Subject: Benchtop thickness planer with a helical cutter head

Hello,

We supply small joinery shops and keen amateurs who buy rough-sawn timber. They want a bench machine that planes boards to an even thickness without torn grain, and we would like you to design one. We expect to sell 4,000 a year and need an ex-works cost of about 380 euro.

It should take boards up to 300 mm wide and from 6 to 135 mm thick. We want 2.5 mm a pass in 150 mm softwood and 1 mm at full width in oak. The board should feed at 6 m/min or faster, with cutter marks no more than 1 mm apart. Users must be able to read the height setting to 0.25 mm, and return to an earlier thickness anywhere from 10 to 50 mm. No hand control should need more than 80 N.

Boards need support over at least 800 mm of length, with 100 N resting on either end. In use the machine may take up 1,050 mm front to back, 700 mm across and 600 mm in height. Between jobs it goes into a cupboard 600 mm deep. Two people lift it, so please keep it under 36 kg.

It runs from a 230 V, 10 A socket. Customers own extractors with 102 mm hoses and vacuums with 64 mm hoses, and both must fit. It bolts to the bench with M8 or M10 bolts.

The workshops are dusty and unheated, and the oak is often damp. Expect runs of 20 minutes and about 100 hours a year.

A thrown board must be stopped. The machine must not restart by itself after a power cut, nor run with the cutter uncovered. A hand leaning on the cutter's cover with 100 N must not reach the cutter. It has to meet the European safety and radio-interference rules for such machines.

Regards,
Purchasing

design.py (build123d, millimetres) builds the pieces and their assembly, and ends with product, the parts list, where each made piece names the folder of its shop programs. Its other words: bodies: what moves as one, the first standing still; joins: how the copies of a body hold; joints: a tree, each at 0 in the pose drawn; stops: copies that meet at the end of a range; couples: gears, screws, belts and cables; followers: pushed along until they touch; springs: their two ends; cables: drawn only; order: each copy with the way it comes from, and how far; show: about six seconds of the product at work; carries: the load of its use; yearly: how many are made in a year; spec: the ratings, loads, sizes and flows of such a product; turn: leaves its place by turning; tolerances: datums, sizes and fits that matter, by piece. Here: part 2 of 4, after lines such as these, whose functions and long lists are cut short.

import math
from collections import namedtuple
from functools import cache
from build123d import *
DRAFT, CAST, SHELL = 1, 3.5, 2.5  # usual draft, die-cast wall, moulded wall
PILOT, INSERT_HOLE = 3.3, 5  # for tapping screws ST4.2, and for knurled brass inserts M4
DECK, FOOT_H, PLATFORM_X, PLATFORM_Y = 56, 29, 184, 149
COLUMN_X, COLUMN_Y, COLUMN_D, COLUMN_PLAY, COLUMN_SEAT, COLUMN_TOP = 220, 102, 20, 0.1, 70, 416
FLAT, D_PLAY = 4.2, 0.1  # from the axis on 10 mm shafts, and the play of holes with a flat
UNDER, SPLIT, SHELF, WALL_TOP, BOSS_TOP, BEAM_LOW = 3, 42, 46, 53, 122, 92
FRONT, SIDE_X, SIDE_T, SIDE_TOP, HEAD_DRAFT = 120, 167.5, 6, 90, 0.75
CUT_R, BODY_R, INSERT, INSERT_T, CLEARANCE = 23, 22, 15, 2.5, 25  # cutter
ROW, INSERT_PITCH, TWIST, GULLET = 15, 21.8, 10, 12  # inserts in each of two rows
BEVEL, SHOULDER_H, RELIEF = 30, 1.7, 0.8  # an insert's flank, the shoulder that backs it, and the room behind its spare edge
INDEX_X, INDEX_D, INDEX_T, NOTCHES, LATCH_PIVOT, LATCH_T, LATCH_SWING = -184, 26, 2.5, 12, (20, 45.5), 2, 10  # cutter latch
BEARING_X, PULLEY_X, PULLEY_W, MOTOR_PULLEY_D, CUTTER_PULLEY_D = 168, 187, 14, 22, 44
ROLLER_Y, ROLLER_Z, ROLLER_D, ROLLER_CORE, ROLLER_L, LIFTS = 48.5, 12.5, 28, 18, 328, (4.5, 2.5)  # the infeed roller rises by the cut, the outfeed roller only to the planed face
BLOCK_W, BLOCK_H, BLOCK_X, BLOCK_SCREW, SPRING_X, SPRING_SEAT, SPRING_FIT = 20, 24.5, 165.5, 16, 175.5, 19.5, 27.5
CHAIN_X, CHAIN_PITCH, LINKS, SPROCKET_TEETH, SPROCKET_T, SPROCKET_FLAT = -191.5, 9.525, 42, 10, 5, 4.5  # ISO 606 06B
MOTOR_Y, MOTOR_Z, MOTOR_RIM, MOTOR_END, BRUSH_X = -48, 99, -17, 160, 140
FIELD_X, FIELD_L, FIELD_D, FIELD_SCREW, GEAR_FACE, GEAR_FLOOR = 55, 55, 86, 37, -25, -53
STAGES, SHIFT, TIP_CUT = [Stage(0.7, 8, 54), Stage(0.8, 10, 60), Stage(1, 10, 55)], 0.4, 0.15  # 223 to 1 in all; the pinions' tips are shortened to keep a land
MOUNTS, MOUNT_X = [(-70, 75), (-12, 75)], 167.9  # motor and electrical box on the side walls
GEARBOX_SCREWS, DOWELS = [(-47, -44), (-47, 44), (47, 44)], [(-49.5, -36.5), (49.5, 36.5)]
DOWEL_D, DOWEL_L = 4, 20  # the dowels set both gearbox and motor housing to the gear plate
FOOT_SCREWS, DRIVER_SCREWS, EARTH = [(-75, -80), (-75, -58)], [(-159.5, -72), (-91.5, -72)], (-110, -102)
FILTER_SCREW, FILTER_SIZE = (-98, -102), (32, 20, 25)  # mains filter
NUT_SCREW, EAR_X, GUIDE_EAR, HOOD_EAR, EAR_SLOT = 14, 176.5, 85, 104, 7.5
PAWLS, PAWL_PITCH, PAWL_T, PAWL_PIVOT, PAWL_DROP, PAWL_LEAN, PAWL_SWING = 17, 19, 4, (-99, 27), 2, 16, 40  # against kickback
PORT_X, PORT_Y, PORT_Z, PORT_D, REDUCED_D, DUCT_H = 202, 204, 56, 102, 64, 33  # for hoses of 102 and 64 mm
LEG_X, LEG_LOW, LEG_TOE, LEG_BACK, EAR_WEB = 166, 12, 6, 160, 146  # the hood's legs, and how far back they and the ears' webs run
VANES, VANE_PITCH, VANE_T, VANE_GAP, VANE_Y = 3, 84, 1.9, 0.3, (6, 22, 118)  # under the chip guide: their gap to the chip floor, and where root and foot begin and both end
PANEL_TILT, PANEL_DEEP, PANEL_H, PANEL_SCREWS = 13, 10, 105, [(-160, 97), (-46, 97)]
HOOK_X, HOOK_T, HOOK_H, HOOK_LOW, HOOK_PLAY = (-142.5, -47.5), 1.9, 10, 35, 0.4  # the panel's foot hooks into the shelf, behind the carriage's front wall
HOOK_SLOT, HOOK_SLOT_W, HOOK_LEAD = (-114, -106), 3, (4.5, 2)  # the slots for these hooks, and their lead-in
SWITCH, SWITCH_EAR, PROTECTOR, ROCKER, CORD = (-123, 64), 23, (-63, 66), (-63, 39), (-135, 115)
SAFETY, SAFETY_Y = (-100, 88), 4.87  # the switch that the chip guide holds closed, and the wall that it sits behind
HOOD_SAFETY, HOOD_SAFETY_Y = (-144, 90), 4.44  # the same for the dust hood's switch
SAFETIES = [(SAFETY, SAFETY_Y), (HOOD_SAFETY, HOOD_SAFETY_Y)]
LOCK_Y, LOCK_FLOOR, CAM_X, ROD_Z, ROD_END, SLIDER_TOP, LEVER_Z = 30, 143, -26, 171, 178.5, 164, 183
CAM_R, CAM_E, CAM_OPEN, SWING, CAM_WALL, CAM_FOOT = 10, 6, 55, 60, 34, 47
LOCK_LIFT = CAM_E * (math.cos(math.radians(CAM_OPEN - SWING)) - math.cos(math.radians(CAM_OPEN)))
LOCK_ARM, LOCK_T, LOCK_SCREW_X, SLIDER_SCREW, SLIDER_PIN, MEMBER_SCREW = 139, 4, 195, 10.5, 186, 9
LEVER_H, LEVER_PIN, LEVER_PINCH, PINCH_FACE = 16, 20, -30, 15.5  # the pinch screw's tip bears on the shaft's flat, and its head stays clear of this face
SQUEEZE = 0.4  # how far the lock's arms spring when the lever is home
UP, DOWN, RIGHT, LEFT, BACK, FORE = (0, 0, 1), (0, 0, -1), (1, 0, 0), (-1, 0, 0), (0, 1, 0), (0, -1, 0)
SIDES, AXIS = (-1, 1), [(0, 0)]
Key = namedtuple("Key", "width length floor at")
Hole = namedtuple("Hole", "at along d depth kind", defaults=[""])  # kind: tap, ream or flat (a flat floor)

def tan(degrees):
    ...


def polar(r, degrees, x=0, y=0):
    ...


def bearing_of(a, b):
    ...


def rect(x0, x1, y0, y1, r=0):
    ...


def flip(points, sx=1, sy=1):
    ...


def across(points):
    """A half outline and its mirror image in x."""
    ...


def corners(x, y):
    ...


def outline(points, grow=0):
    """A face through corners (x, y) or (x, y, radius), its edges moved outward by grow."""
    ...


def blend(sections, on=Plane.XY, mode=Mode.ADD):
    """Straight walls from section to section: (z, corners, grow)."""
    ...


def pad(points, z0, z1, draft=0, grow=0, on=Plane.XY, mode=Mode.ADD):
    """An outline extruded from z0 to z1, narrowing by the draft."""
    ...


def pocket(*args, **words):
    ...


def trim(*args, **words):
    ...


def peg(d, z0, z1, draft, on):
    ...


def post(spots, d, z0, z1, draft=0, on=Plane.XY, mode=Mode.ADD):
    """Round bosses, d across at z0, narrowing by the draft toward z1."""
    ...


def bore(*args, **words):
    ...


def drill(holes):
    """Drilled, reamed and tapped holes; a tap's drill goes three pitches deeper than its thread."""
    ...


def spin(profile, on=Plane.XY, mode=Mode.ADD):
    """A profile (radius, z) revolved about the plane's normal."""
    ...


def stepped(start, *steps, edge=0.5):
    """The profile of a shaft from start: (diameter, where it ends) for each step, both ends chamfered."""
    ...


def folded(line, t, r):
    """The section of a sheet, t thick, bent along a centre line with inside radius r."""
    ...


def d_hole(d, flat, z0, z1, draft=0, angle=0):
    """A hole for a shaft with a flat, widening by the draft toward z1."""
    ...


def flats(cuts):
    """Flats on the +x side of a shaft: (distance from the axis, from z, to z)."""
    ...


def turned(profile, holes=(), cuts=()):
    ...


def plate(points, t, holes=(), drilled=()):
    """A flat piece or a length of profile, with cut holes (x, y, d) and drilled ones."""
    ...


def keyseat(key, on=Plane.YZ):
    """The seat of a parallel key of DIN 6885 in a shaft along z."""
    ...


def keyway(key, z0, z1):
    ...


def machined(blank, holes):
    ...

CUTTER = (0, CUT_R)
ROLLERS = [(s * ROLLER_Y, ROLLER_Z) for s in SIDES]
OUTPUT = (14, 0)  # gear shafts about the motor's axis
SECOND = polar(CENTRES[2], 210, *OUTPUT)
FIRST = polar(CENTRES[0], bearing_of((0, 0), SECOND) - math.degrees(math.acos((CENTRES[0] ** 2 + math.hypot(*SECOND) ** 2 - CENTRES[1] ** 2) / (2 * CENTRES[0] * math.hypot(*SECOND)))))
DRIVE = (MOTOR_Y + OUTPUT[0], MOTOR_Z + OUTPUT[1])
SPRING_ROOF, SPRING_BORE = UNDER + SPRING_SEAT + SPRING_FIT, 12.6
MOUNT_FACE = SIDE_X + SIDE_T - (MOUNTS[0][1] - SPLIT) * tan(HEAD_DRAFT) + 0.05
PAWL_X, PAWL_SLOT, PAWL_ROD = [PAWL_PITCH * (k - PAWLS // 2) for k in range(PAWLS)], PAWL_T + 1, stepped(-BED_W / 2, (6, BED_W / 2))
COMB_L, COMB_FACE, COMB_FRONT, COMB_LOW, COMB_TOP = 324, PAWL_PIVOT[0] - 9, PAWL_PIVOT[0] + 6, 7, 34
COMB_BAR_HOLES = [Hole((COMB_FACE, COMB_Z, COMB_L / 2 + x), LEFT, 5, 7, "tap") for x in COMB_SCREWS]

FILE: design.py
def comb_bar_section():
    """Its back follows the draft of the carriage's wall; the rod lies in a groove that is closed above."""
    (y, z), back = PAWL_PIVOT, [(-114 - (SPLIT - z) * tan(HEAD_DRAFT), z, 0.5) for z in (COMB_TOP, COMB_LOW)]
    with BuildSketch() as section:
        add(outline([*back, (COMB_FACE, COMB_LOW, 0.5), (COMB_FACE, z - 6, 1), (y - 2.2, z - 6, 0.5), (y - 2.2, z), (y + 2.2, z), (y + 2.2, z - 6, 0.5), (COMB_FRONT, z - 6, 1), (COMB_FRONT, COMB_TOP, 2)]))
        with Locations(PAWL_PIVOT):
            Circle(3.15, mode=Mode.SUBTRACT)
    return section.sketch


def make_comb_bar():
    with BuildPart() as bar:
        extrude(comb_bar_section(), COMB_L, UP)
        for x in PAWL_X:
            pocket(rect(COMB_FACE, 0, 0, SPLIT), (COMB_L - PAWL_SLOT) / 2 + x, (COMB_L + PAWL_SLOT) / 2 + x)
        drill(COMB_BAR_HOLES)
    return bar.part

def make_pawl_rod():
    return turned(PAWL_ROD)


def make_kickback_pawl():
    """Hangs by its weight. Its teeth lie on a spiral, so that the one on the board always leans by the same angle, and wedges if the board comes back."""
    reach, step = (PAWL_PIVOT[1] + PAWL_DROP) / math.cos(math.radians(PAWL_LEAN)), 9
    tips = [(reach * math.exp(-tan(PAWL_LEAN) * math.radians(step * k)), PAWL_LEAN - 90 - step * k) for k in range(5)]
    saw = [p for r, a in tips for p in ((*polar(r - 1.5, a + 1), 0.3), polar(r, a))][1:]
    return plate([(-8, 8, 7.9), (8, 8, 7.9), (8, -3, 8), (12, -14, 8), *saw, (-9, -19, 1), (-9, -16, 1), (-8, -12, 4)], PAWL_T, [(0, 0, 6.2)])


# ---------------------------------------------------------------- cutter and belt drive
BODY_END, CUTTER_KEY, NUT_X = 166, Key(5, 10, 5.5, 188.5), PULLEY_X + PULLEY_W
NUT_SEAT = NUT_X - 4  # the nut is sunk into the pulley, so that it and the belt come off in front of the leadscrew
CUTTER_SHAFT = stepped(INDEX_X + 0.2, (12, INDEX_X + INDEX_T), (15.01, -BEARING_X), (20, -BODY_END), (2 * BODY_R, BODY_END), (24, BEARING_X), (17.01, NUT_SEAT - 2.5), (13.6, NUT_SEAT + 0.5), (16, NUT_SEAT + 7.5))
INDEX_HOLE = Hole((INDEX_X + 0.2, 0, 0), RIGHT, 5, 11, "tap")
EDGE_Y, EDGE_Z = polar(CUT_R, 90 - CLEARANCE)
SEAT_Y, SEAT_Z, SEAT_W, SEAT_R = EDGE_Y - INSERT / 2, EDGE_Z - INSERT_T, 23, 3
GULLET_Y, SHOULDER_Y, RELIEF_Y = EDGE_Y - INSERT_T * tan(BEVEL), EDGE_Y - INSERT + INSERT_T * tan(BEVEL), EDGE_Y - INSERT - RELIEF
SEATS = [(INSERT_PITCH * (k - (ROW - 1) / 2 + (row - 0.5) / 2), TWIST * (k - ROW // 2) + 180 * row) for k in range(ROW) for row in (0, 1)]  # along the shaft, and round it
SEAT_PLACES = [Pos(x, 0, 0) * Rot(X=angle) for x, angle in SEATS]
SEAT_HOLES = [Hole(tuple((p * Pos(0, SEAT_Y, SEAT_Z)).position), tuple(-Plane(p).z_dir), 5, 9.5, "tap") for p in SEAT_PLACES]
BALANCE_D, BALANCE = 10, [(-150, 180, 6), (150, 290, 7.5)]  # pockets that balance the cutter: along the shaft, round it, depth


def make_cutter_shaft():
    with BuildPart() as seat:
        pad(rect(-SEAT_W / 2, SEAT_W / 2, SHOULDER_Y, 30, SEAT_R), SEAT_Z, 30)
        pad(rect(-SEAT_W / 2, SEAT_W / 2, RELIEF_Y, 30, SEAT_R), SEAT_Z + SHOULDER_H, 30)
        pad(rect(-INSERT / 2, INSERT / 2, SHOULDER_Y, 0), SEAT_Z, SEAT_Z + SHOULDER_H, -BEVEL)  # the shoulder lies against the insert's flank, below its edge
        pad(rect(-SEAT_W / 2, SEAT_W / 2, GULLET_Y, 30, SEAT_R), GULLET, 30)
    with BuildPart() as shaft:
        spin(CUTTER_SHAFT, Plane.YZ)
        add([p * seat.part for p in SEAT_PLACES], mode=Mode.SUBTRACT)
        keyseat(CUTTER_KEY, Plane.XY.rotated((0, 0, -90)))
        pocket(rect(INDEX_X, INDEX_X + INDEX_T, -10, 10), SPROCKET_FLAT, 10)
        drill([*SEAT_HOLES, INDEX_HOLE])
        for x, angle, depth in BALANCE:
            bore([(x, 0)], BALANCE_D, BODY_R - depth, CUT_R, on=Plane.XY.rotated((angle, 0, 0)))
    return shaft.part


def make_insert():
    with BuildPart() as insert:
        pad(rect(-INSERT / 2, INSERT / 2, -INSERT / 2, INSERT / 2), 0, -INSERT_T, BEVEL)
        spin([(0, 0), (4.6, 0), (2.7, -1.9), (2.7, -3), (0, -3)], mode=Mode.SUBTRACT)
    return insert.part


def pulley_rim(d):
    """Five grooves of ISO 9982 section PJ."""
    groove = [(0, -0.95), (-2, -0.25), (-2, 0.25), (0, 0.95)]
    return [(d / 2, PULLEY_X), *[(d / 2 + r, PULLEY_X + PULLEY_W / 2 + 2.34 * k + z) for k in range(-2, 3) for r, z in groove], (d / 2, NUT_X)]


BELT_WAY, BELT_RUN = bearing_of(CUTTER, (MOTOR_Y, MOTOR_Z)), math.dist(CUTTER, (MOTOR_Y, MOTOR_Z))
COVER_FOOT, COVER_EAR = MOUNT_FACE + 0.05, polar(math.dist(CUTTER, MOUNTS[0]), bearing_of(CUTTER, MOUNTS[0]) - BELT_WAY)
PULLEY_HUB = PULLEY_X - 9
MOTOR_PULLEY, MOTOR_KEY = [(4.985, PULLEY_HUB), (9.5, PULLEY_HUB), (9.5, PULLEY_X), *pulley_rim(MOTOR_PULLEY_D), (4.985, NUT_X)], Key(3, 12, 3.2, 193)
CUTTER_PULLEY = [(8.52, BEARING_X + 14), (12, BEARING_X + 14), (12, PULLEY_X), *pulley_rim(CUTTER_PULLEY_D), (17, NUT_X), (17, NUT_SEAT), (8.52, NUT_SEAT)]


def make_motor_pulley():
    """Pressed onto the armature, over a key."""
    with BuildPart() as pulley:
        spin(MOTOR_PULLEY)
        keyway(MOTOR_KEY, PULLEY_HUB, NUT_X)
    return pulley.part


def make_cutter_pulley():
    with BuildPart() as pulley:
        spin(CUTTER_PULLEY)
        keyway(CUTTER_KEY, BEARING_X, NUT_X)
    return pulley.part


def make_belt():
    """Drawn without its ribs."""
    a, b = CUTTER, (MOTOR_Y, MOTOR_Z)
    spread = math.degrees(math.acos((CUTTER_PULLEY_D - MOTOR_PULLEY_D) / 2 / BELT_RUN))
    with BuildPart() as belt:
        for t, mode in ((1.8, Mode.ADD), (0, Mode.SUBTRACT)):
            big = [polar(CUTTER_PULLEY_D / 2 + t, BELT_WAY + k, *a) for k in (spread, 180, -spread)]
            small = [polar(MOTOR_PULLEY_D / 2 + t, BELT_WAY + k, *b) for k in (-spread, 0, spread)]
            with BuildSketch(Plane.YZ.offset(PULLEY_X + PULLEY_W / 2)):
                with BuildLine():
                    ThreePointArc(*big)
                    Line(big[2], small[0])
                    ThreePointArc(*small)
                    Line(small[2], big[0])
                make_face()
            extrude(amount=2.5 * 2.34, both=True, mode=mode)
    return belt.part


def make_belt_cover():
    """A hood that sits round the motor's nose and under one of its screws; x runs along the belt."""
    plan, (x, y) = [(-30, -31), (BELT_RUN + 20, -17.5, 19), (BELT_RUN + 20, 17.5, 19), (-30, 31)], COVER_EAR
    with BuildPart() as cover:
        pad(plan, COVER_FOOT, NUT_X + 1 + SHELL, DRAFT)
        pad([(x - 8, 15), (x + 8, 15), (x + 8, y + 7, 4), (x - 8, y + 7, 4)], COVER_FOOT, COVER_FOOT + SHELL, DRAFT)
        pocket(plan, COVER_FOOT, NUT_X + 1, DRAFT, -SHELL)
        trim(rect(-8, 120, -50, 50), COVER_FOOT, NUT_X + 5, DRAFT)
        pocket(rect(-20, x - 11, -35, 35), COVER_FOOT, PULLEY_X, 3)
        pocket(rect(-40, 15.5, -15.5, 15.5, 15), NUT_X + 1, NUT_X + 5, -DRAFT)  # round the pulley's nut
        bore([COVER_EAR], 4.5, COVER_FOOT, COVER_FOOT + SHELL)
    return cover.part


LATCH_TAB, LATCH_TAB_X = 8, -171.8  # the face that the chip guide presses, from the pivot, and how far it reaches


def make_index_disc():
    with BuildPart() as disc:
        post(AXIS, INDEX_D, 0, INDEX_T)
        for k in range(NOTCHES):
            pocket(rect(INDEX_D / 2 - 2.5, INDEX_D, -1.6, 1.6, 0.5), 0, INDEX_T, on=Plane.XY.rotated((0, 0, k * 360 / NOTCHES)))
        d_hole(12, SPROCKET_FLAT, 0, INDEX_T, angle=90)
    return disc.part


def make_cutter_latch():
    """The chip guide holds it clear. With the guide off its nose springs into the index disc, and holds the cutter while inserts are changed; a finger on its tab frees it."""
    bend, mid = LATCH_TAB - 2 * LATCH_T, LATCH_TAB - LATCH_T / 2
    with BuildPart() as latch:
        pad([(-5, 18, 2), (bend, 18), (bend, 7, 1), (6.5, 2, 3), (6.1, -23.1, 2), (-5, -25.05, 0.3), (-5.5, -22.5, 0.3), (-1.7, -21.8, 0.5), (-6.5, 0, 8)], 0, LATCH_T)
        pad(folded([(0, LATCH_T / 2), (mid, LATCH_T / 2), (mid, LATCH_TAB_X - INDEX_X)], LATCH_T, LATCH_T), -9, -18, on=Plane.XZ)
        bore(AXIS, 6.2, 0, LATCH_T)
    return latch.part


# ---------------------------------------------------------------- motor and gearbox, about the motor's axis
MOTOR_SECTION = [(-56, -53, 6), (7.9, -53, 6), (56, -22.6, 6), (56, 53, 6), (0, 58, 400), (-56, 53, 6)]
MOTOR_DRAFT, BRUSH_SEAT = 0.7, 54.25
MOTOR_MOUNTS = [(y - MOTOR_Y, z - MOTOR_Z) for y, z in MOUNTS]
FIELD_SCREWS = [(0, s * FIELD_SCREW) for s in SIDES]
BRUSH_HOLES = [Hole((BRUSH_X, s * BRUSH_SEAT, 0), (0, -s, 0), 14, 18, "ream") for s in SIDES]
GEAR_ROOM = [(-41, -44, 22), (10, -44, 10), (45, -18, 16), (45, 31, 26), (-41, 33, 20)]
GEAR_STEP, STEP_X = [(-60, -26), (-27.5, -8, 8), (-27.5, 45), (-60, 45)], -42  # beyond the second gear the case steps back from the mains terminals
FLANGE_TOP = [(56, 53, 6), (46, 58, 6), (-36, 58, 6), (-56, 53, 6), (-56, 16, 6)]  # the gearbox's flange follows the electrical box, and closes its end
FAN_D, BAFFLE_X, BAFFLE_EYE, BAFFLE_LEGS = 76, 7.5, 54, [polar(42.5, a) for a in (90, 215, 335)]
PLATE_BORES = [Hole((GEAR_FACE, *spot), RIGHT, 10, 9, "ream") for spot in (FIRST, SECOND)]

DOWEL_HOLES = [Hole((GEAR_FACE, *spot), RIGHT, DOWEL_D, 9, "ream") for spot in DOWELS]  # reamed together with the gearbox's
NOSE_X, NOSE_RING = 165, 27.5  # bearing 6000 in a tolerance ring
PLATE_SEAT = (25.99, -21.5, -13.5)  # bearing 6000
LEADS = (-49, -10)  # where the motor's leads come in

SNOUT_END, FOOT_RECESS, SPROCKET_X = -185, (-56, -30, -36, -5), CHAIN_X + SPROCKET_T / 2
GEARBOX_HOLES = [Hole((GEAR_FLOOR, *OUTPUT), LEFT, 16, GEAR_FLOOR - SNOUT_END + 1, "ream"), *[Hole((GEAR_FLOOR, *spot), LEFT, 10, 7.5, "ream") for spot in (FIRST, SECOND)],
                 *[Hole((GEAR_FACE, *spot), LEFT, DOWEL_D, 5, "ream") for spot in DOWELS], *[Hole((x, y - MOTOR_Y, -48), DOWN, 6.6, 6) for x, y in FOOT_SCREWS]]


def set_back(y, z):
    """The corner that is set back for the gearbox's screw at y, z."""
    return flip([(70, 28), (38.5, 35, 3), (35, 70), (70, 70)], math.copysign(1, y), math.copysign(1, z))


def motor_body(wall):
    with BuildPart() as body:
        pad(MOTOR_SECTION, MOTOR_RIM, MOTOR_END - wall, MOTOR_DRAFT, -wall, Plane.YZ)
        for spot in GEARBOX_SCREWS:
            pocket(set_back(*spot), 3 - wall, MOTOR_END + 1, -MOTOR_DRAFT, wall, Plane.YZ)
    return body.part


@cache
def motor_moulding():
    wall, on = 3, Plane.YZ
    with BuildPart() as ribs:  # centre the field on the armature
        for s in SIDES:
            pad(flip(rect(16.7, 19.3, -60, 60), s), MOTOR_END - 1, FIELD_X + FIELD_L - 20, 0.55, on=on)
        add(motor_body(wall / 2), mode=Mode.INTERSECT)
        bore(AXIS, FIELD_D, FIELD_X, FIELD_X + FIELD_L, on=on)
        bore(AXIS, FIELD_D - 6, FIELD_X + FIELD_L, MOTOR_END, 0.6, on)
    with BuildPart() as housing:
        add(motor_body(0))
        add(motor_body(wall), mode=Mode.SUBTRACT)
        add(ribs.part)
        post(GEARBOX_SCREWS + DOWELS, 9, 1, MOTOR_RIM, DRAFT, on)
        bore(GEARBOX_SCREWS + DOWELS, PILOT, MOTOR_RIM, -1, 0.5, on)
        bore(DOWELS[:1], DOWEL_D + 0.1, MOTOR_RIM, MOTOR_RIM + 9, on=on)  # a hole and a slot for the dowels
        with BuildSketch(on.offset(MOTOR_RIM)), Locations(DOWELS[1]):
            SlotOverall(DOWEL_D + 1, DOWEL_D + 0.1, bearing_of(*DOWELS))
        extrude(amount=9, mode=Mode.SUBTRACT)
        post(FIELD_SCREWS, 9.5, MOTOR_END - 1, FIELD_X + FIELD_L, 0.6, on)
        bore(FIELD_SCREWS, PILOT, FIELD_X + FIELD_L, FIELD_X + FIELD_L + 17, 0.5, on)
        bore(FIELD_SCREWS, 5.5, MOTOR_END, FIELD_X + FIELD_L + 19.5, 0.6, on)
        post(MOTOR_MOUNTS, 9, MOTOR_END - 1, MOUNT_X, DRAFT, on)
        bore(MOTOR_MOUNTS, PILOT, MOUNT_X, MOTOR_END - wall, on=on)
        post(AXIS, 33, MOTOR_END - 1, 176, DRAFT, on)
        bore(AXIS, NOSE_RING - 0.05, NOSE_X, MOTOR_END - wall, -2, on)
        bore(AXIS, NOSE_RING - 0.05, NOSE_X, NOSE_X + 8, on=on)
        bore(AXIS, 18, NOSE_X + 8, 176, on=on)
        for s in SIDES:
            pad(flip(rect(38, 41, -11, 11), s), MOTOR_END - 1, BRUSH_X - 11, 0.6, on=on)  # second seat of a brush holder
            for z in range(-17, 31, 8):  # air comes in at the end and leaves at the back of the fan
                pocket(flip(rect(20, 36, z, z + 5), s), MOTOR_END - wall, MOTOR_END, on=on)
        for z in range(-18, 27, 9):
            pocket(rect(50, 60, z, z + 6.5), MOTOR_RIM, BAFFLE_X, DRAFT, on=on)
    return housing.part


def make_motor_housing():
    return machined(motor_moulding(), BRUSH_HOLES)


def make_fan_baffle():
    """Parts the fan's eye from its rim, and leads all the air through the field; its legs stand on the gear plate."""
    on, face, (y, z) = Plane.YZ, BAFFLE_X + 2, LEADS
    with BuildPart() as baffle:
        pad(MOTOR_SECTION, BAFFLE_X, face, DRAFT, -3.7, on)
        for spot in GEARBOX_SCREWS:
            pocket(set_back(*spot), BAFFLE_X, face, -DRAFT, 3.5, on)
        post(AXIS, FIELD_D + 2, face, FIELD_X, 0.5, on)
        bore(AXIS, FIELD_D - 3, FIELD_X, face, 0.5, on)
        bore(AXIS, BAFFLE_EYE, face, BAFFLE_X, DRAFT, on)
        post(BAFFLE_LEGS, 4, BAFFLE_X, PLATE_SEAT[1] + 0.1, DRAFT, on)
        pocket(rect(y - 8, y + 3, z - 3, z + 3), BAFFLE_X, face, -DRAFT, on=on)  # for the leads
        pocket(rect(y, y + 12, z - 3, z + 3), FIELD_X - 19, FIELD_X, -DRAFT, on=on)
    return baffle.part


def teeth(module, count, shift, z0, z1):
    """Involute teeth of 20 degrees with 0.08 of backlash."""
    pitch = module * count / 2
    base, root, tip = pitch * math.cos(math.radians(20)), pitch + module * (shift - 1.25), tip_d(module, count, shift) / 2

    def half(r):
        a = math.acos(min(base / r, 1))
        return math.degrees((module * (math.pi / 2 + 2 * shift * tan(20)) - 0.08) / (2 * pitch) + tan(20) - math.radians(20) - math.tan(a) + a)

    low = max(root, base)
    radii, edges = (low, (low + tip) / 2, tip), []
    for a in (360 * k / count for k in range(count)):
        rise, fall = [polar(r, a - half(r)) for r in radii], [polar(r, a + half(r)) for r in radii[::-1]]
        gap = [fall[2], *[polar(root, b) for b in (a + half(low), a + 360 / count - half(low)) if root < base], polar(low, a + 360 / count - half(low))]
        edges += [Edge.make_three_point_arc(*rise), Edge.make_line(rise[2], fall[0]), Edge.make_three_point_arc(*fall), *map(Edge.make_line, gap, gap[1:])]
    extrude(Plane.XY.offset(z0) * Face(Wire(edges)), z1 - z0, UP)


def make_field():
    with BuildPart() as field:
        post(AXIS, FIELD_D, FIELD_X, FIELD_X + FIELD_L, on=Plane.YZ)
        for s in SIDES:
            pad(flip(rect(20, 36, -20, 20, 6), s), FIELD_X - 15, FIELD_X + FIELD_L + 15, on=Plane.YZ)  # coils
        bore(AXIS, 52, 0, MOTOR_END, on=Plane.YZ)
        pocket(rect(-16, 16, -32, 32, 3), 0, MOTOR_END, on=Plane.YZ)  # windows between the poles
        bore(FIELD_SCREWS, 4.5, 0, MOTOR_END, on=Plane.YZ)
    return field.part


def make_armature():
    with BuildPart() as armature:
        spin(stepped(GEAR_FACE + 1, (10, PLATE_SEAT[2]), (13, -8), (FAN_D, -6), (16, 6), (12, 38), (44, FIELD_X), (51, FIELD_X + FIELD_L), (44, 124), (14, 130), (30, 150), (13, NOSE_X), (10, NUT_X)))
        keyseat(MOTOR_KEY)
        teeth(STAGES[0].module, STAGES[0].pinion, SHIFT, GEAR_FACE - 7.3, GEAR_FACE + 1)
        for k in range(9):  # fan
            pad(rect(7, FAN_D / 2 - 0.1, -0.7, 0.7), -6, 6, on=Plane.XY.rotated((0, 0, 40 * k)))
    return armature.part


def make_brush_holder():
    with BuildPart() as holder:
        spin([(0, 15.02 - BRUSH_SEAT), (3.5, 15.02 - BRUSH_SEAT), (3.5, -36), (7.045, -36), (7.045, 0), (12, 0), (11.5, 2), (9, 2), (9, 1), (8.3, 1), (8.3, 2.5), (0, 2.5)])
        pocket(rect(-6, 6, -0.7, 0.7), 1, 3)
    return holder.part


@cache
def gear_plate_casting():
    d, floor, face = PLATE_SEAT
    on = Plane.YZ
    with BuildPart() as cover:
        pad(MOTOR_SECTION, MOTOR_RIM, GEAR_FACE, DRAFT, on=on)
        pocket(MOTOR_SECTION, MOTOR_RIM, floor, 3, -CAST, on)
        post(GEARBOX_SCREWS + DOWELS, 10, floor - 1, MOTOR_RIM, 3, on)
        post([FIRST, SECOND], 17, floor - 1, MOTOR_RIM, 3, on)
        post(AXIS, d + 7, floor - 1, face, 3, on)
        bore(AXIS, d - 1, face, floor, 3, on)
        bore(AXIS, 18, floor, GEAR_FACE, 3, on)
        bore([LEADS], 7, floor, GEAR_FACE, 3, on)
        bore([FIRST, SECOND], 9, MOTOR_RIM, GEAR_FACE, 3, on)
        bore(GEARBOX_SCREWS, 5.3, MOTOR_RIM, GEAR_FACE, 3, on)
        bore(DOWELS, DOWEL_D - 0.5, MOTOR_RIM, GEAR_FACE, 3, on)
    return cover.part


def make_gear_plate():
    with BuildPart() as cover:
        add(gear_plate_casting())
        bore(AXIS, *PLATE_SEAT, on=Plane.YZ)
        drill(PLATE_BORES + DOWEL_HOLES)
    return cover.part


@cache
def gearbox_casting():
    on, floor = Plane.YZ, GEAR_FLOOR - 2.5
    with BuildPart() as room:
        pad(GEAR_ROOM, GEAR_FACE, floor, 1.8, 0.5, on)
        pocket(GEAR_STEP, STEP_X, floor, -3, on=on)
    with BuildPart() as box:
        pad([(-72, -53, 1), *MOTOR_SECTION[1:3], *FLANGE_TOP], GEAR_FACE, BOX_X[1] + 0.2, 2, on=on)
        pocket([(-74.3, -63), (56, -63), *FLANGE_TOP], GEAR_FACE - 4, BOX_X[1], -3, -CAST - 0.3, on)
        pad(GEAR_ROOM, GEAR_FACE, floor - CAST, DRAFT, CAST, on)
        pocket(GEAR_STEP, STEP_X - CAST, floor - CAST, -2, -CAST, on)
        pad(rect(-41, -1, -56, -47.2), GEAR_FACE, -85, DRAFT, on=on)  # foot
        pad([(-35, -50), (-1.2, -50), (-1.2, -45), (-20, -45), (-28, -43.5), (-35, -39.5)], GEAR_FACE, floor - CAST, DRAFT, on=on)
        pocket(rect(-90, 0, -60, 60), -60, SHELF - MOTOR_Z)
        pocket(rect(*FOOT_RECESS, 2), SHELF - MOTOR_Z, -48.5, 5)
        add(room.part, mode=Mode.SUBTRACT)
        post([OUTPUT], 25, floor - 1, SNOUT_END, 0.75, on)
        post([FIRST, SECOND], 16, floor - 1, -66, 3, on)
        post([OUTPUT], 23, floor - 1, GEAR_FLOOR, 3, on)
        post([FIRST, SECOND], 15, floor - 1, GEAR_FLOOR, 3, on)
        for end in (GEAR_FLOOR, SNOUT_END):
            bore([OUTPUT], 15.2, end, (GEAR_FLOOR + SNOUT_END) / 2, 1.1, on)
        bore([FIRST, SECOND], 9, GEAR_FLOOR, GEAR_FLOOR - 7.5, 3, on)
        bore(GEARBOX_SCREWS, 5.2, GEAR_FACE, GEAR_FACE - 4, 4, on)
        bore([LEADS], 7, GEAR_FACE, GEAR_FACE - 4, 4, on)
    return box.part


def make_gearbox():
    return machined(gearbox_casting(), GEARBOX_HOLES)


def make_grommet():
    return turned([(2.6, -1.5), (4.3, -1.5), (4.3, 0), (3.4, 0), (3.4, 9), (2.6, 9)])


def tip_d(module, count, shift):
    return module * (count + 2 + 2 * shift - 2 * TIP_CUT * (shift > 0))


JOURNAL, PLAY, TIGHT, HUB_D = 5.97, 0.3, 0.02, 14
WHEELS = [(6, -32, GEAR_FACE - PLAY, None), (8, -41, -33, GEAR_FACE - PLAY), (10, GEAR_FLOOR + PLAY, -42.5, None)]  # bore, teeth from and to, hub's end
GEAR_KEYS = [Key(2, 6, 1.8, -28.6), Key(2, 6, 2.8, -31.2), Key(3, 8, 3.2, -47.6)]
PINIONS = [stepped(GEAR_FLOOR - 5.7, (JOURNAL, GEAR_FLOOR + PLAY), (tip_d(STAGES[k + 1].module, STAGES[k + 1].pinion, SHIFT), WHEELS[k][1]), (WHEELS[k][0] + TIGHT, GEAR_FACE - 1), (JOURNAL, GEAR_FACE + 6), edge=0.4) for k in (0, 1)]
PINIONS[1][-5] = ((WHEELS[1][0] + TIGHT) / 2, GEAR_FACE - 3)  # a cone from the journal leads the second gear onto its seat
SPROCKET_END = (CHAIN_X - 6.5, (11.96, SPROCKET_X - SPROCKET_T - 1.3), (8, SPROCKET_X - SPROCKET_T))
SPROCKET_FLATS = [(SPROCKET_FLAT, CHAIN_X - 8, SPROCKET_X)]
OUTPUT_SHAFT = stepped(*SPROCKET_END, (11.96, GEAR_FLOOR + PLAY), (WHEELS[2][0] + TIGHT, WHEELS[2][2]))


def make_wheel(k):
    d, z0, z1, hub = WHEELS[k]
    with BuildPart() as wheel:
        teeth(STAGES[k].module, STAGES[k].wheel, -SHIFT, z0, z1)
        if hub:
            post(AXIS, HUB_D, z1, hub)
        bore(AXIS, d, z0, hub or z1)
        keyway(GEAR_KEYS[k], z0, hub or z1)
    return wheel.part


def make_pinion_shaft(k):
    with BuildPart() as shaft:
        spin(PINIONS[k])
        bore(AXIS, 20, GEAR_FLOOR + PLAY, WHEELS[k][1])
        teeth(STAGES[k + 1].module, STAGES[k + 1].pinion, SHIFT, GEAR_FLOOR + PLAY, WHEELS[k][1])
        keyseat(GEAR_KEYS[k])
    return shaft.part


def make_output_shaft():
    with BuildPart() as shaft:
        spin(OUTPUT_SHAFT)
        flats(SPROCKET_FLATS)
        keyseat(GEAR_KEYS[2])
    return shaft.part


# ---------------------------------------------------------------- feed
SPROCKET_R, CHAIN_ROLLER = CHAIN_PITCH / 2 / math.sin(math.pi / SPROCKET_TEETH), 6.35
ROLLER_SHAFT = stepped(*SPROCKET_END, (11.96, 0.2 - BLOCK_X), (ROLLER_CORE, BLOCK_X - 0.2), (11.96, 182))
ROLLER_BLOCK = across([(BLOCK_W / 2 + 3, 0, 0.5), (BLOCK_W / 2 + 3, 1.8, 0.5), (BLOCK_W / 2, 1.8), (BLOCK_W / 2, 18, 1)])
ROLLER_BLOCK_HOLES = [Hole((0, 0, ROLLER_Z - UNDER), BACK, 16, 19, "ream"), Hole((0, SPRING_X - BLOCK_X, BLOCK_H), DOWN, SPRING_BORE, BLOCK_H - SPRING_SEAT, "flat")]
Spring = namedtuple("Spring", "wire outer coils free fitted")
ROLLER_SPRING, LOCK_SPRING = Spring(2, 12, 6.5, 32.5, SPRING_FIT), Spring(1.2, 15.4, 4, 24, 16.5)
STRONG_SPRING = Spring(2.4, 12, 7, 32.8, SPRING_FIT)  # at the outfeed roller's sprocket, where the chain's tight run lifts it
PROBE_SPRING, BUTTON_SPRING = Spring(0.5, 7, 7, 16, 12.15), Spring(0.7, 9, 3, 13.5, 6.5)
Torsion = namedtuple("Torsion", "wire mean pitch wrap legs preload")  # wrap and preload in degrees; a negative pitch for a left hand
CHAIN_SPRING, LATCH_SPRING = Torsion(2, 29, 2.2, 955, (28, 49), 60), Torsion(1, 8, -1.1, 1891, (19, 14.5), 60)
SLACK_RUN = bearing_of(DRIVE, ROLLERS[0])
KINK = polar(4.8, SLACK_RUN + 90, *polar(31, SLACK_RUN, *DRIVE))  # where the tensioner bends the slack run, with the rollers down
SHOE_R, ARM_X, GUARD_X, TENSIONER_SWING, SPRING_ANGLE = 12, -181.8, CHAIN_X - 10.2, 24, 319
SHOE_BEND, SHOE_WAY = SHOE_R + 4.1 + SPROCKET_R, (bearing_of(DRIVE, KINK) + bearing_of(KINK, ROLLERS[0])) / 2 + 90
SHOE = polar(-SHOE_BEND / math.cos(math.radians(bearing_of(DRIVE, KINK) + 90 - SHOE_WAY)), SHOE_WAY, *KINK)


def make_spring(spring):
    return ring(spring.outer, spring.outer - 2 * spring.wire, spring.fitted)


def spring_legs(spring):
    """Where each leg of a torsion spring leaves the coil, which starts on +x, and where it ends."""
    roots = [Vector(*polar(spring.mean / 2, a), spring.pitch * a / 360) for a in (0, spring.wrap)]
    return [(root, root + Vector(polar(leg, a))) for root, leg, a in zip(roots, spring.legs, (-90, spring.wrap + 90))]


def make_torsion_spring(spring):
    legs, r = spring_legs(spring), spring.wire / 2 + 0.01
    low, high = sorted(root.Z for root, _ in legs)
    with BuildPart() as piece:
        spin(rect(spring.mean / 2 - r, spring.mean / 2 + r, low - r, high + r))
        add([peg(spring.wire, 0, (tip - root).length, 0, Plane(root, z_dir=tip - root)) for root, tip in legs])
    return piece.part


def make_chain_tensioner():
    """Swings on the gearbox's snout, between the carriage's wall and the guard, and presses its shoe on the slack run."""
    on, mid, back = Plane.YZ, SHOE_R - SHELL / 2, ARM_X - SHELL
    shoe = [polar(0.5, -145, *polar(mid, -55, *SHOE)), polar(mid / math.cos(math.radians(42.5)), -12.5, *SHOE), polar(0.5, 120, *polar(mid, 30, *SHOE))]
    with BuildPart() as arm:
        pad([(-61, 64.5, 1), (-58.5, 61, 1), (-48, 61, 10), (-32, 65, 3), (-25, 94), (-43, 101), (-58.5, 79, 2)], back, ARM_X, DRAFT, on=on)
        post([DRIVE], 26, back, -COVER_FOOT, DRAFT, on)
        bore([DRIVE], 22, back, -COVER_FOOT, -0.75, on)
        pad(folded(shoe, SHELL, SHOE_R - SHELL), back, GUARD_X + 2.3, 0.5, on=on)
        post([polar(24, SPRING_ANGLE - 90, *polar((CHAIN_SPRING.mean + CHAIN_SPRING.wire + 5) / 2, SPRING_ANGLE, *DRIVE))], 5, ARM_X, ARM_X + 3.5, DRAFT, on)  # the spring's peg
    return arm.part


def make_sprocket():
    seat, step = CHAIN_ROLLER / 2 + 0.2, 360 / SPROCKET_TEETH
    gap = [(17, -16, 0.3), (SPROCKET_R - seat / math.sin(math.radians(35)), 0, seat), (17, 16, 0.3)]
    with BuildPart() as sprocket:
        pad([(*polar(r, a + k * step), radius) for k in range(SPROCKET_TEETH) for r, a, radius in gap], 0, SPROCKET_T)
        d_hole(12, SPROCKET_FLAT, 0, SPROCKET_T)
    return sprocket.part


def chain_pins():
    """Where the chain's rollers lie round the three sprockets and the shoe."""
    hubs, runs = [*ROLLERS, DRIVE, KINK], []
    for a, b, c in zip(hubs, hubs[1:] + hubs[:1], hubs[2:] + hubs[:2]):
        way, wrap = bearing_of(a, b), (bearing_of(b, c) - bearing_of(a, b) + 180) % 360 - 180
        runs += [(math.dist(a, b) / CHAIN_PITCH, polar(SPROCKET_R, way - 90, *a), way, math.dist(a, b), 0), (wrap * SPROCKET_TEETH / 360, b, way - 90, SPROCKET_R, wrap)]
    pins = []
    for k in range(LINKS):
        s = k * sum(run[0] for run in runs) / LINKS
        for pitches, start, way, reach, wrap in runs:
            if 0 <= s < pitches:
                pins.append(polar(reach, way + wrap * s / pitches, *start) if wrap else polar(reach * s / pitches, way, *start))
                break
            s -= pitches
    return pins


def sprocket_angle(hub):
    seated = [p for p in chain_pins() if math.dist(p, hub) < SPROCKET_R + 1e-6]
    return bearing_of(hub, seated[len(seated) // 2])


def make_chain():
    """The side plates are drawn as two bands."""
    hubs = [*[(*hub, 0.01) for hub in (*ROLLERS, DRIVE)], (*KINK, SHOE_BEND)]
    with BuildPart() as chain:
        pad(hubs, CHAIN_X - 5.5, CHAIN_X + 5.5, grow=SPROCKET_R + 4.1, on=Plane.YZ)
        pocket(hubs, CHAIN_X - 6, CHAIN_X + 6, grow=SPROCKET_R - 4.1, on=Plane.YZ)
        pocket(hubs, CHAIN_X - 2.86, CHAIN_X + 2.86, grow=SPROCKET_R + 5, on=Plane.YZ)
        post(chain_pins(), CHAIN_ROLLER, CHAIN_X - 3, CHAIN_X + 3, on=Plane.YZ)
    return chain.part


def make_chain_guard():
    """Slides down over the chain until its ledge sits on the carriage's wall, under one screw."""
    hubs = [(-ROLLER_Y, -40), (ROLLER_Y, -40), *[(*hub, 0.01) for hub in ((ROLLER_Y, ROLLER_Z + max(LIFTS)), DRIVE, (-ROLLER_Y, ROLLER_Z + max(LIFTS)))]]
    (y, z), on, wall, foot, face = MOUNTS[0], Plane.YZ, 2, -COVER_FOOT, GUARD_X
    with BuildPart() as guard:
        pad(hubs, foot, face, DRAFT, SPROCKET_R + 6.5 + wall, on)
        pad(rect(y - 10, y + 16, z - 7, SIDE_TOP + wall), foot, foot - SHELL, DRAFT, on=on)
        pad(rect(y - 10, y + 8, SIDE_TOP, SIDE_TOP + wall), foot, foot + 4.5, DRAFT, on=on)
        pocket(hubs, foot, face + wall, DRAFT, SPROCKET_R + 6.5, on)
        trim(rect(-100, 100, -9, 130), foot + 5, face - 1, DRAFT, on=on)
        pocket(rect(-90, 90, -20, 64), foot, -PLATFORM_X - 1, 3, on=on)  # clears the roller guides
        bore([(y, z)], 4.5, foot, foot - SHELL, on=on)
    return guard.part


def make_roller_shaft():
    return turned(ROLLER_SHAFT, cuts=SPROCKET_FLATS)


def make_roller_rubber():
    half, r = ROLLER_L / 2, ROLLER_D / 2
    return turned([(ROLLER_CORE / 2, -half), (r, -half, 1.5), (r, half, 1.5), (ROLLER_CORE / 2, half)])


def make_roller_block():
    return plate(ROLLER_BLOCK, BLOCK_H, drilled=ROLLER_BLOCK_HOLES)


def make_roller_plate():
    return plate(rect(-7, 7, -23, 23, 4), 2, [(0, s * BLOCK_SCREW, 5.5) for s in SIDES])


DUCT_TOP = PORT_Z + DUCT_H / 2

def ear_holes(y):
    """A hole in the left ear, and a slot in the right one for the plastic's scatter and growth."""
    bore([(-EAR_X, y)], 5.5, WALL_TOP, WALL_TOP + 3)
    with BuildSketch(Plane.XY.offset(WALL_TOP)) as slot, Locations((EAR_X, y)):
        SlotOverall(EAR_SLOT, 5.5)
    extrude(slot.sketch, 3, mode=Mode.SUBTRACT)


def make_chip_guide():
    lid, (nose, foot, tail) = DUCT_TOP - SHELL, VANE_Y
    with BuildPart() as vanes:  # stand on the chip floor, and keep the lid off the cutter under a hand or the extractor's suction
        for x in (VANE_PITCH * (k - VANES // 2) for k in range(VANES)):
            pad(rect(x - VANE_T / 2, x + VANE_T / 2, nose, tail), lid, SPLIT + VANE_GAP, 0.55)
        pocket([(0, lid), (nose, lid), (foot, SPLIT), (0, SPLIT)], -SIDE_X, SIDE_X, on=Plane.YZ)
    with BuildPart() as guide:
        pad(rect(-171, 171, -10, 130), WALL_TOP, DUCT_TOP, DRAFT)
        pocket(rect(SHELL - 171, 171 - SHELL, -20, 140), WALL_TOP, DUCT_TOP - SHELL, DRAFT)
        trim(rect(-190, 190, 4.5, FRONT), WALL_TOP, DUCT_TOP, DRAFT)
        add(vanes.part)
        for s in SIDES:
            pad(flip([(170, GUIDE_EAR - 8), (185, GUIDE_EAR - 8, 5), (185, GUIDE_EAR + 8, 5), (170, GUIDE_EAR + 8)], s), WALL_TOP, WALL_TOP + 3, DRAFT)
            pocket(flip(rect(168, 173, HOOD_EAR - 9, 125), s), WALL_TOP, WALL_TOP + 3.5, DRAFT)
        ear_holes(GUIDE_EAR)
        lug = [(SAFETY[0] + x, SAFETY_Y + 12.7 + y) for x, y in across([(10, 0), (10, 8), (7.5, 8), (7.5, SHELL)])]
        pad(lug, DUCT_TOP - 1, SAFETY[1] + 5, DRAFT)  # presses the safety switch
        y = LATCH_PIVOT[0] + LATCH_TAB
        pad([(-170, y), (-180, y), (-180, y + SHELL), (-170, y + 5)], WALL_TOP, WALL_TOP + 9.5, DRAFT)  # holds the cutter latch clear
        pad(rect(-130, 130, 62, 110, 8), DUCT_TOP - 1, DUCT_TOP + 6, DRAFT)  # tool tray
        pocket(rect(-130, 130, 62, 110, 8), DUCT_TOP + 6, DUCT_TOP, DRAFT, -1.5)
    return guide.part


def horn(tip, taper, shoulder, mouth):
    """The hood's tube, which widens along a smooth curve to its spigot; points are (x, radius)."""
    with BuildSketch(Plane((0, PORT_Y, PORT_Z))) as half:
        with BuildLine():
            Spline(taper)
            FilletPolyline(taper[-1], shoulder, mouth, radius=18)
            Polyline(mouth, (mouth[0], 0), (tip, 0), taper[0])
        make_face()
    revolve(half.sketch, Axis((0, PORT_Y, PORT_Z), RIGHT))


def hood_form():
    r, mouth, floor = PORT_D / 2, FRONT + 0.2, DUCT_TOP - DUCT_H
    toe = mouth - (floor - LEG_LOW) * tan(HEAD_DRAFT)
    with BuildPart() as legs:  # bear on the carriage's rear wall, and take the hose's leverage off the ears
        for s in SIDES:
            pad(flip(rect(LEG_X - SHELL, LEG_X, HOOD_EAR, PORT_Y), s), floor, LEG_LOW, 0.55)
        trim([(mouth, floor), (toe, LEG_LOW), (toe + LEG_TOE, LEG_LOW), (LEG_BACK, floor)], -EAR_X, EAR_X, on=Plane.YZ)
    with BuildPart() as arm:  # reaches over the chip guide, and presses the hood's safety switch
        x, y, high = HOOD_SAFETY[0], HOOD_SAFETY_Y + 12.81, HOOD_SAFETY[1] + 5
        pad(rect(x - 8, x + 8, y, 150), DUCT_TOP - 1, high, 0.55)
        pocket(rect(x - 8 + SHELL, x + 8 - SHELL, y + SHELL, 150 - SHELL), DUCT_TOP - 1, high, -0.55)
        pocket(rect(x - 9, x + 9, 0, mouth), DUCT_TOP - 1, DUCT_TOP + 1)
    with BuildPart() as hood:
        horn(-173, [(-167, 19.5), (0, 31), (132, 41)], (146, r), (PORT_X, r))
        for end in (DUCT_TOP, floor):
            pad(rect(-166.5, 166.5, mouth - 1, PORT_Y), PORT_Z, end, DRAFT)
            pad(rect(-185, 185, mouth - 1, mouth + 3), PORT_Z, end, DRAFT)
        pocket(rect(-190, 190, 100, mouth), 0, 100)
        add([legs.part, arm.part])
        for s in SIDES:  # each ear runs on behind the flange, as a web to the duct's wall
            pad(flip([(LEG_X, EAR_WEB), (LEG_X, mouth + 1), (169, mouth + 1), (169, HOOD_EAR - 7, 4), (184.5, HOOD_EAR - 7, 4), (184.5, mouth + 2)], s), PORT_Z, WALL_TOP, DRAFT)
        ear_holes(HOOD_EAR)
    return hood.part


def make_dust_hood():
    with BuildPart() as hood:
        add(hood_form())
        add([hood_room(), hood_mouth()], mode=Mode.SUBTRACT)
    return hood.part


def hood_room():
    r = PORT_D / 2 - SHELL
    with BuildPart() as room:
        horn(-170.4, [(-165.1, 17.1), (0, 28.5), (132.9, 38.5)], (146.5, r - 0.6), (PORT_X, r))
    return room.part


def hood_mouth():
    with BuildPart() as mouth:
        pad(rect(-164, 164, DUCT_TOP - DUCT_H + SHELL, DUCT_TOP - SHELL), -FRONT + 50, SHELL - PORT_Y, 0.6, 0.5, Plane.XZ)
    return mouth.part


def make_hose_reducer():
    """Closes the large spigot round the small one. Its taper holds it once pushed in, and it pulls out for the large hose."""
    seat, r = PORT_D / 2 - SHELL + 0.02, REDUCED_D / 2
    slope = 0.6 / (PORT_X - 146.5)
    return turned([(r - 2, -36), (seat - 36 * slope, -36), (seat - 22 * slope, -22), (seat - 2.3, -22), (seat - 2.7, -33.5), (r + 0.3, -33.5), (r - 0.3, 15), (r - 2.6, 15)])


# ---------------------------------------------------------------- electrical box
PANEL = Plane((0, -128, 48.5), x_dir=RIGHT, z_dir=(0, *polar(1, 180 - PANEL_TILT)))
SWITCH_PAD, SMALL_PAD, BOX_X, LAMP_X = 5, 3, (-167.3, -34), -100
BOX_RECESS = (-164, -30, 80, 105)  # round the bosses for the panel's screws
BOX_HOLES = [*[Hole(tuple(PANEL.from_local_coords((x, y, -PANEL_DEEP))), tuple(-PANEL.z_dir), INSERT_HOLE, 8) for x, y in PANEL_SCREWS], Hole((CORD[0], 6.8, CORD[1]), FORE, 14, 3.5),
             *[Hole((x, y + SHELL, z), FORE, 11.2, 3.5) for (x, z), y in SAFETIES]]


@cache
def box_moulding():
    end, rim = BOX_X
    on = Plane.YZ
    with BuildPart() as box:
        pad([(-121, SHELF + 0.2), (-97, 150), (-84, 157, 6), (-2, 157, 6), (8, 149, 4), (8, 76.5), (-39.6, SHELF + 0.2)], rim, end, 0.55, on=on)
        pocket([(-130, 40), (-130, 143), (-93.8, 133), (-89.9, 150.6), (-83, 154.5, 4), (-3, 154.5, 4), (5.5, 148, 3), (5.5, 78), (1.5, 75.3), (1.5, 40)], rim, end + SHELL, 0.55, on=on)
        pocket(rect(-180, 0, -10, 120), -PANEL_DEEP, 10, on=PANEL)
        pocket(rect(*BOX_RECESS), -PANEL_DEEP, -PANEL_DEEP - 2.2, PANEL_TILT + 2, on=PANEL)
        post(PANEL_SCREWS, 8.6, -PANEL_DEEP - 2.5, -PANEL_DEEP, PANEL_TILT + 2, PANEL)
        for y in (-76, -62):  # flutes along the top
            pocket(rect(y, y + 7, 156, 165), rim - 14, end, -0.55, on=on)
        post(MOUNTS, 9, end + 1, end + 13, DRAFT, on)
        post(MOUNTS, 9, end + 1, -MOUNT_X, DRAFT, on)
        bore(MOUNTS, PILOT, -MOUNT_X, end + 13, 0.5, on)
        pocket([(DRIVE[0] - 13, 30), (DRIVE[0] + 13, 30), (DRIVE[0] + 13, DRIVE[1] + 13, 12), (DRIVE[0] - 13, DRIVE[1] + 13, 12)], end, end + SHELL, on=on)
    return box.part


def make_electrical_box():
    return machined(box_moulding(), BOX_HOLES)


def panel_body(wall):
    with BuildPart() as body:
        pad(rect(-166, BOX_X[1], 0, PANEL_H, 3), -PANEL_DEEP, -wall, DRAFT, -wall)
        pad(rect(-155.5, -90.5, 21, 103, 7), -wall, SWITCH_PAD - wall, 12, -wall)
        blend([(-wall, rect(-87, -37, 2, 90, 2), -wall * 0.55), (SMALL_PAD - wall, rect(-85, -39, 17, 88, 1), -wall * 0.55)])
    return body.part


def hook_line():
    """A hook's outline on the panel, from the rim's edge round its tip."""
    front, back, neck = HOOK_SLOT[0] + HOOK_PLAY, HOOK_SLOT[1] - HOOK_PLAY, SHELF - HOOK_LEAD[1]
    hook = [(front, neck + 0.7), (front, HOOK_LOW), (front + SHELL, HOOK_LOW), (back, neck), (back, SHELF + SHELL)]
    return [(0, -PANEL_DEEP), *[tuple(PANEL.to_local_coords(Vector(0, *p)))[1:] for p in hook]]


def make_panel():
    x, y = SWITCH
    with BuildPart() as hooks:  # go into the shelf as the panel is swung shut, and hold its foot
        for at in HOOK_X:
            pad(rect(at - HOOK_T / 2, at + HOOK_T / 2, -PANEL_H, PANEL_H), -1, -3 * PANEL_DEEP, 0.55)
        trim([(HOOK_H, -1), (1, -1), *hook_line()], *BOX_X, on=Plane.YZ)
    with BuildPart() as panel:
        add(panel_body(0))
        add(panel_body(SHELL), mode=Mode.SUBTRACT)
        add(hooks.part)
        post(PANEL_SCREWS, 8.5, -1, -PANEL_DEEP, DRAFT)
        bore(PANEL_SCREWS, 4.8, 0, -PANEL_DEEP, DRAFT)
        pocket(rect(x - 16.7, x + 16.7, y - 23.7, y + 23.7), SWITCH_PAD - SHELL, SWITCH_PAD)
        bore([(x + s * SWITCH_EAR, y) for s in SIDES], 4.5, SWITCH_PAD - SHELL, SWITCH_PAD)
        pocket(rect(LAMP_X - 32, LAMP_X - 26, -1, SHELL + 1), -PANEL_DEEP, -SHELL - 0.5, DRAFT)  # for the lamp's leads
        pad(rect(-152, -94, 23.5, 26, 1), SWITCH_PAD, SWITCH_PAD + 4, 5)  # ledge under the switch
        for s in SIDES:  # ribs keep the protector from turning
            pad(rect(PROTECTOR[0] + s * 8.5 - 0.8, PROTECTOR[0] + s * 8.5 + 0.8, PROTECTOR[1] - 8, PROTECTOR[1] + 8), SMALL_PAD - SHELL, -4, DRAFT)
        bore([PROTECTOR], 11.3, SMALL_PAD - SHELL, SMALL_PAD)
        pocket(rect(ROCKER[0] - 9.6, ROCKER[0] + 9.6, ROCKER[1] - 6.5, ROCKER[1] + 6.5), SMALL_PAD - SHELL, SMALL_PAD)
    return panel.part


def make_main_switch():
    with BuildPart() as switch:
        pad(rect(-16.5, 16.5, -23.5, 23.5, 2), 0, 7)
        pad(rect(-28, 28, -20, 20, 3), 0, -7)
        pad(rect(-15, 15, -22, 22), 0, -26)
        for x, y in corners(8, 14):  # terminals 13, 14, 23, 24
            pad(rect(x - 3.1, x + 3.1, y - 0.4, y + 0.4), -26, -33)
        bore([(s * SWITCH_EAR, 0) for s in SIDES], PILOT, 0, -7)
        pad(rect(-10.5, 10.5, -20, -1.5, 1), 7, 13)
        pocket(rect(-10.6, 10.6, 0.4, 20.6), 1, 8)
    return switch.part


def make_main_switch_button():
    return plate(rect(-10.5, 10.5, 0.5, 20.5, 1), 18)


def make_protector():
    """The safety switches have the same body, and are drawn with their plungers pressed in."""
    with BuildPart() as protector:
        spin([(0, 0), (5.5, 0), (5.5, 9), (3.8, 9), (3.8, 13), (0, 13)])
        pad(rect(-7.5, 7.5, -14, 14), 0, -16)
        for s in SIDES:
            pad(rect(-3.1, 3.1, s * 9 - 0.4, s * 9 + 0.4), -16, -21)
    return protector.part


def make_light_switch():
    with BuildPart() as switch:
        pad(rect(-10.5, 10.5, -7.5, 7.5, 1), 0, 2)
        pad(rect(-9.45, 9.45, -6.35, 6.35), 0, -12.5)
        pad(across([(9.4, -SHELL), (10.1, -SHELL - 0.1), (9.4, -8)]), -3, 3, on=Plane.XZ)  # snap wedges
        pocket(rect(-8.4, 8.4, -5.6, 5.6), -3, 2)
        bore([(0, 1)], 1.3, -6, 6, on=Plane.XZ)
        for x in (0, 7):
            pad(rect(x - 0.4, x + 0.4, -2.4, 2.4), -12.5, -20)
    return switch.part


def make_light_rocker():
    with BuildPart() as rocker:
        pad([(-7.8, -1), (7.8, -1), (7.8, 2.8), (0, 1.4), (-7.8, 2.8)], -5.4, 5.4, on=Plane.XZ)
        post(AXIS, 1.2, -5.95, 5.95, on=Plane.XZ)
    return rocker.part


def make_lamp_supply():
    with BuildPart() as supply:
        pad(rect(-39, 39, -15, 15, 3), 0, 2)
        pad(rect(-28, 28, -15, 15, 3), 2, 20)
        bore([(-34, 0), (34, 0)], 4.3, 0, 2)
    return supply.part


def make_mains_filter():
    """Keeps the brushes' noise off the mains; its ear's hole is the origin."""
    length, width, high = FILTER_SIZE
    with BuildPart() as case:
        pad(rect(6, 6 + length, -width / 2, width / 2, 1), 0, high)
        pad(rect(-5, 10, -5, 5, 3), 0, 2)
        bore(AXIS, 4.3, 0, 2)
    return case.part


def make_lamp():
    return plate(rect(-25, 25, -3, 3), 1.5)


def make_cord_grip():
    return turned([(4, 7.2), (8.5, 7.2), (8.5, 0), (6.95, 0), (6.95, -2.7), (7.5, -2.8), (6.1, -10.8), (4, -10.8)])


def make_plug():
    with BuildPart() as plug:
        spin([(0, 0), (18.4, 0), (18.4, 17.5), (19.7, 17.5), (19.7, 22), (9, 45), (6, 70), (0, 70)])
        post([(-9.5, 0), (9.5, 0)], 4.8, 0, -19)
    return plug.part


# ---------------------------------------------------------------- head lock, across the machine at LOCK_Y
CAM_REST = CAM_R + CAM_E * math.cos(math.radians(CAM_OPEN))
MEMBER_T, CAM_LOW, CAM_TOP = 2, 165, 180.2
SLIDER_LOW = LOCK_FLOOR + MEMBER_T
CAM_SHAFT = stepped(LOCK_FLOOR - 3, (9.95, SLIDER_LOW), (20, CAM_LOW), (2 * (CAM_R + CAM_E) + 1, CAM_TOP), (11.95, LEVER_Z), (9.95, LEVER_Z + 10), (6.2, LEVER_Z + 12.5), (8, LEVER_Z + 25))
CAM_FLATS = [(FLAT, LEVER_Z, LEVER_Z + 11)]
CAM_SCREWS, ROD_THREAD = corners(CAM_FOOT, 10), 24
ROD_BORES = [Hole((s * (CAM_WALL + MEMBER_T), 0, ROD_Z), (-s, 0, 0), 12.1, MEMBER_T + 1) for s in SIDES]
SLIDER = [(167, SLIDER_LOW, 1), (207, SLIDER_LOW, 1), (207, SLIDER_TOP, 1), (179, SLIDER_TOP, 0.5), (179, 181, 1), (167, 181, 1)]
SLIDER_W = 31
SLIDER_TAPS = [Hole((LOCK_SCREW_X, SLIDER_TOP, SLIDER_W / 2 + s * SLIDER_SCREW), FORE, 5, 11, "tap") for s in SIDES]
SLIDER_HOLES = [*SLIDER_TAPS, Hole((SLIDER_PIN, SLIDER_LOW, SLIDER_W / 2), BACK, 8, 7.8), Hole((SLIDER[0][0], ROD_Z, SLIDER_W / 2), RIGHT, 12, 13, "tap"), Hole((SLIDER_PIN, SLIDER_LOW, SLIDER_W / 2), BACK, 6, SLIDER_TOP - SLIDER_LOW + 1, "tap")]
JAW_X, JAW_H = 196, 14
JAW_TIP = COLUMN_X - (COLUMN_D - COLUMN_PLAY) / 2 - LOCK_LIFT + SQUEEZE - JAW_X
JAW_HOLES = [Hole((0, 0, JAW_H), DOWN, 5, JAW_H + 1, "tap")]
LEVER_STOP = polar(LEVER_PIN, -90 - SWING / 2)
LEVER_HOLES = [Hole((*LEVER_STOP, LEVER_H), DOWN, 5, LEVER_H + 1, "tap"), Hole((*polar(PINCH_FACE, LEVER_PINCH), 6), (*polar(-1, LEVER_PINCH), 0), 5, 12.5, "tap")]


def make_crossmember():
    y, z = 20 - MEMBER_T / 2, LOCK_FLOOR + MEMBER_T / 2
    with BuildPart() as member:
        pad(folded([(-y, 157), (-y, z), (y, z), (y, 157)], MEMBER_T, MEMBER_T), -228, 228, on=Plane.YZ)
        bore(corners(COLUMN_X, MEMBER_SCREW), 5.5, LOCK_FLOOR, SLIDER_LOW)
        bore([(CAM_X, 0)], 10.2, LOCK_FLOOR, SLIDER_LOW)
        bore([(CAM_X + x, y) for x, y in CAM_SCREWS], 4.5, LOCK_FLOOR, SLIDER_LOW)
        for s in SIDES:
            pocket(flip(rect(SLIDER_PIN - 4.1, SLIDER_PIN + 7.1, -4.1, 4.1, 4), s), LOCK_FLOOR, SLIDER_LOW)
    return member.part
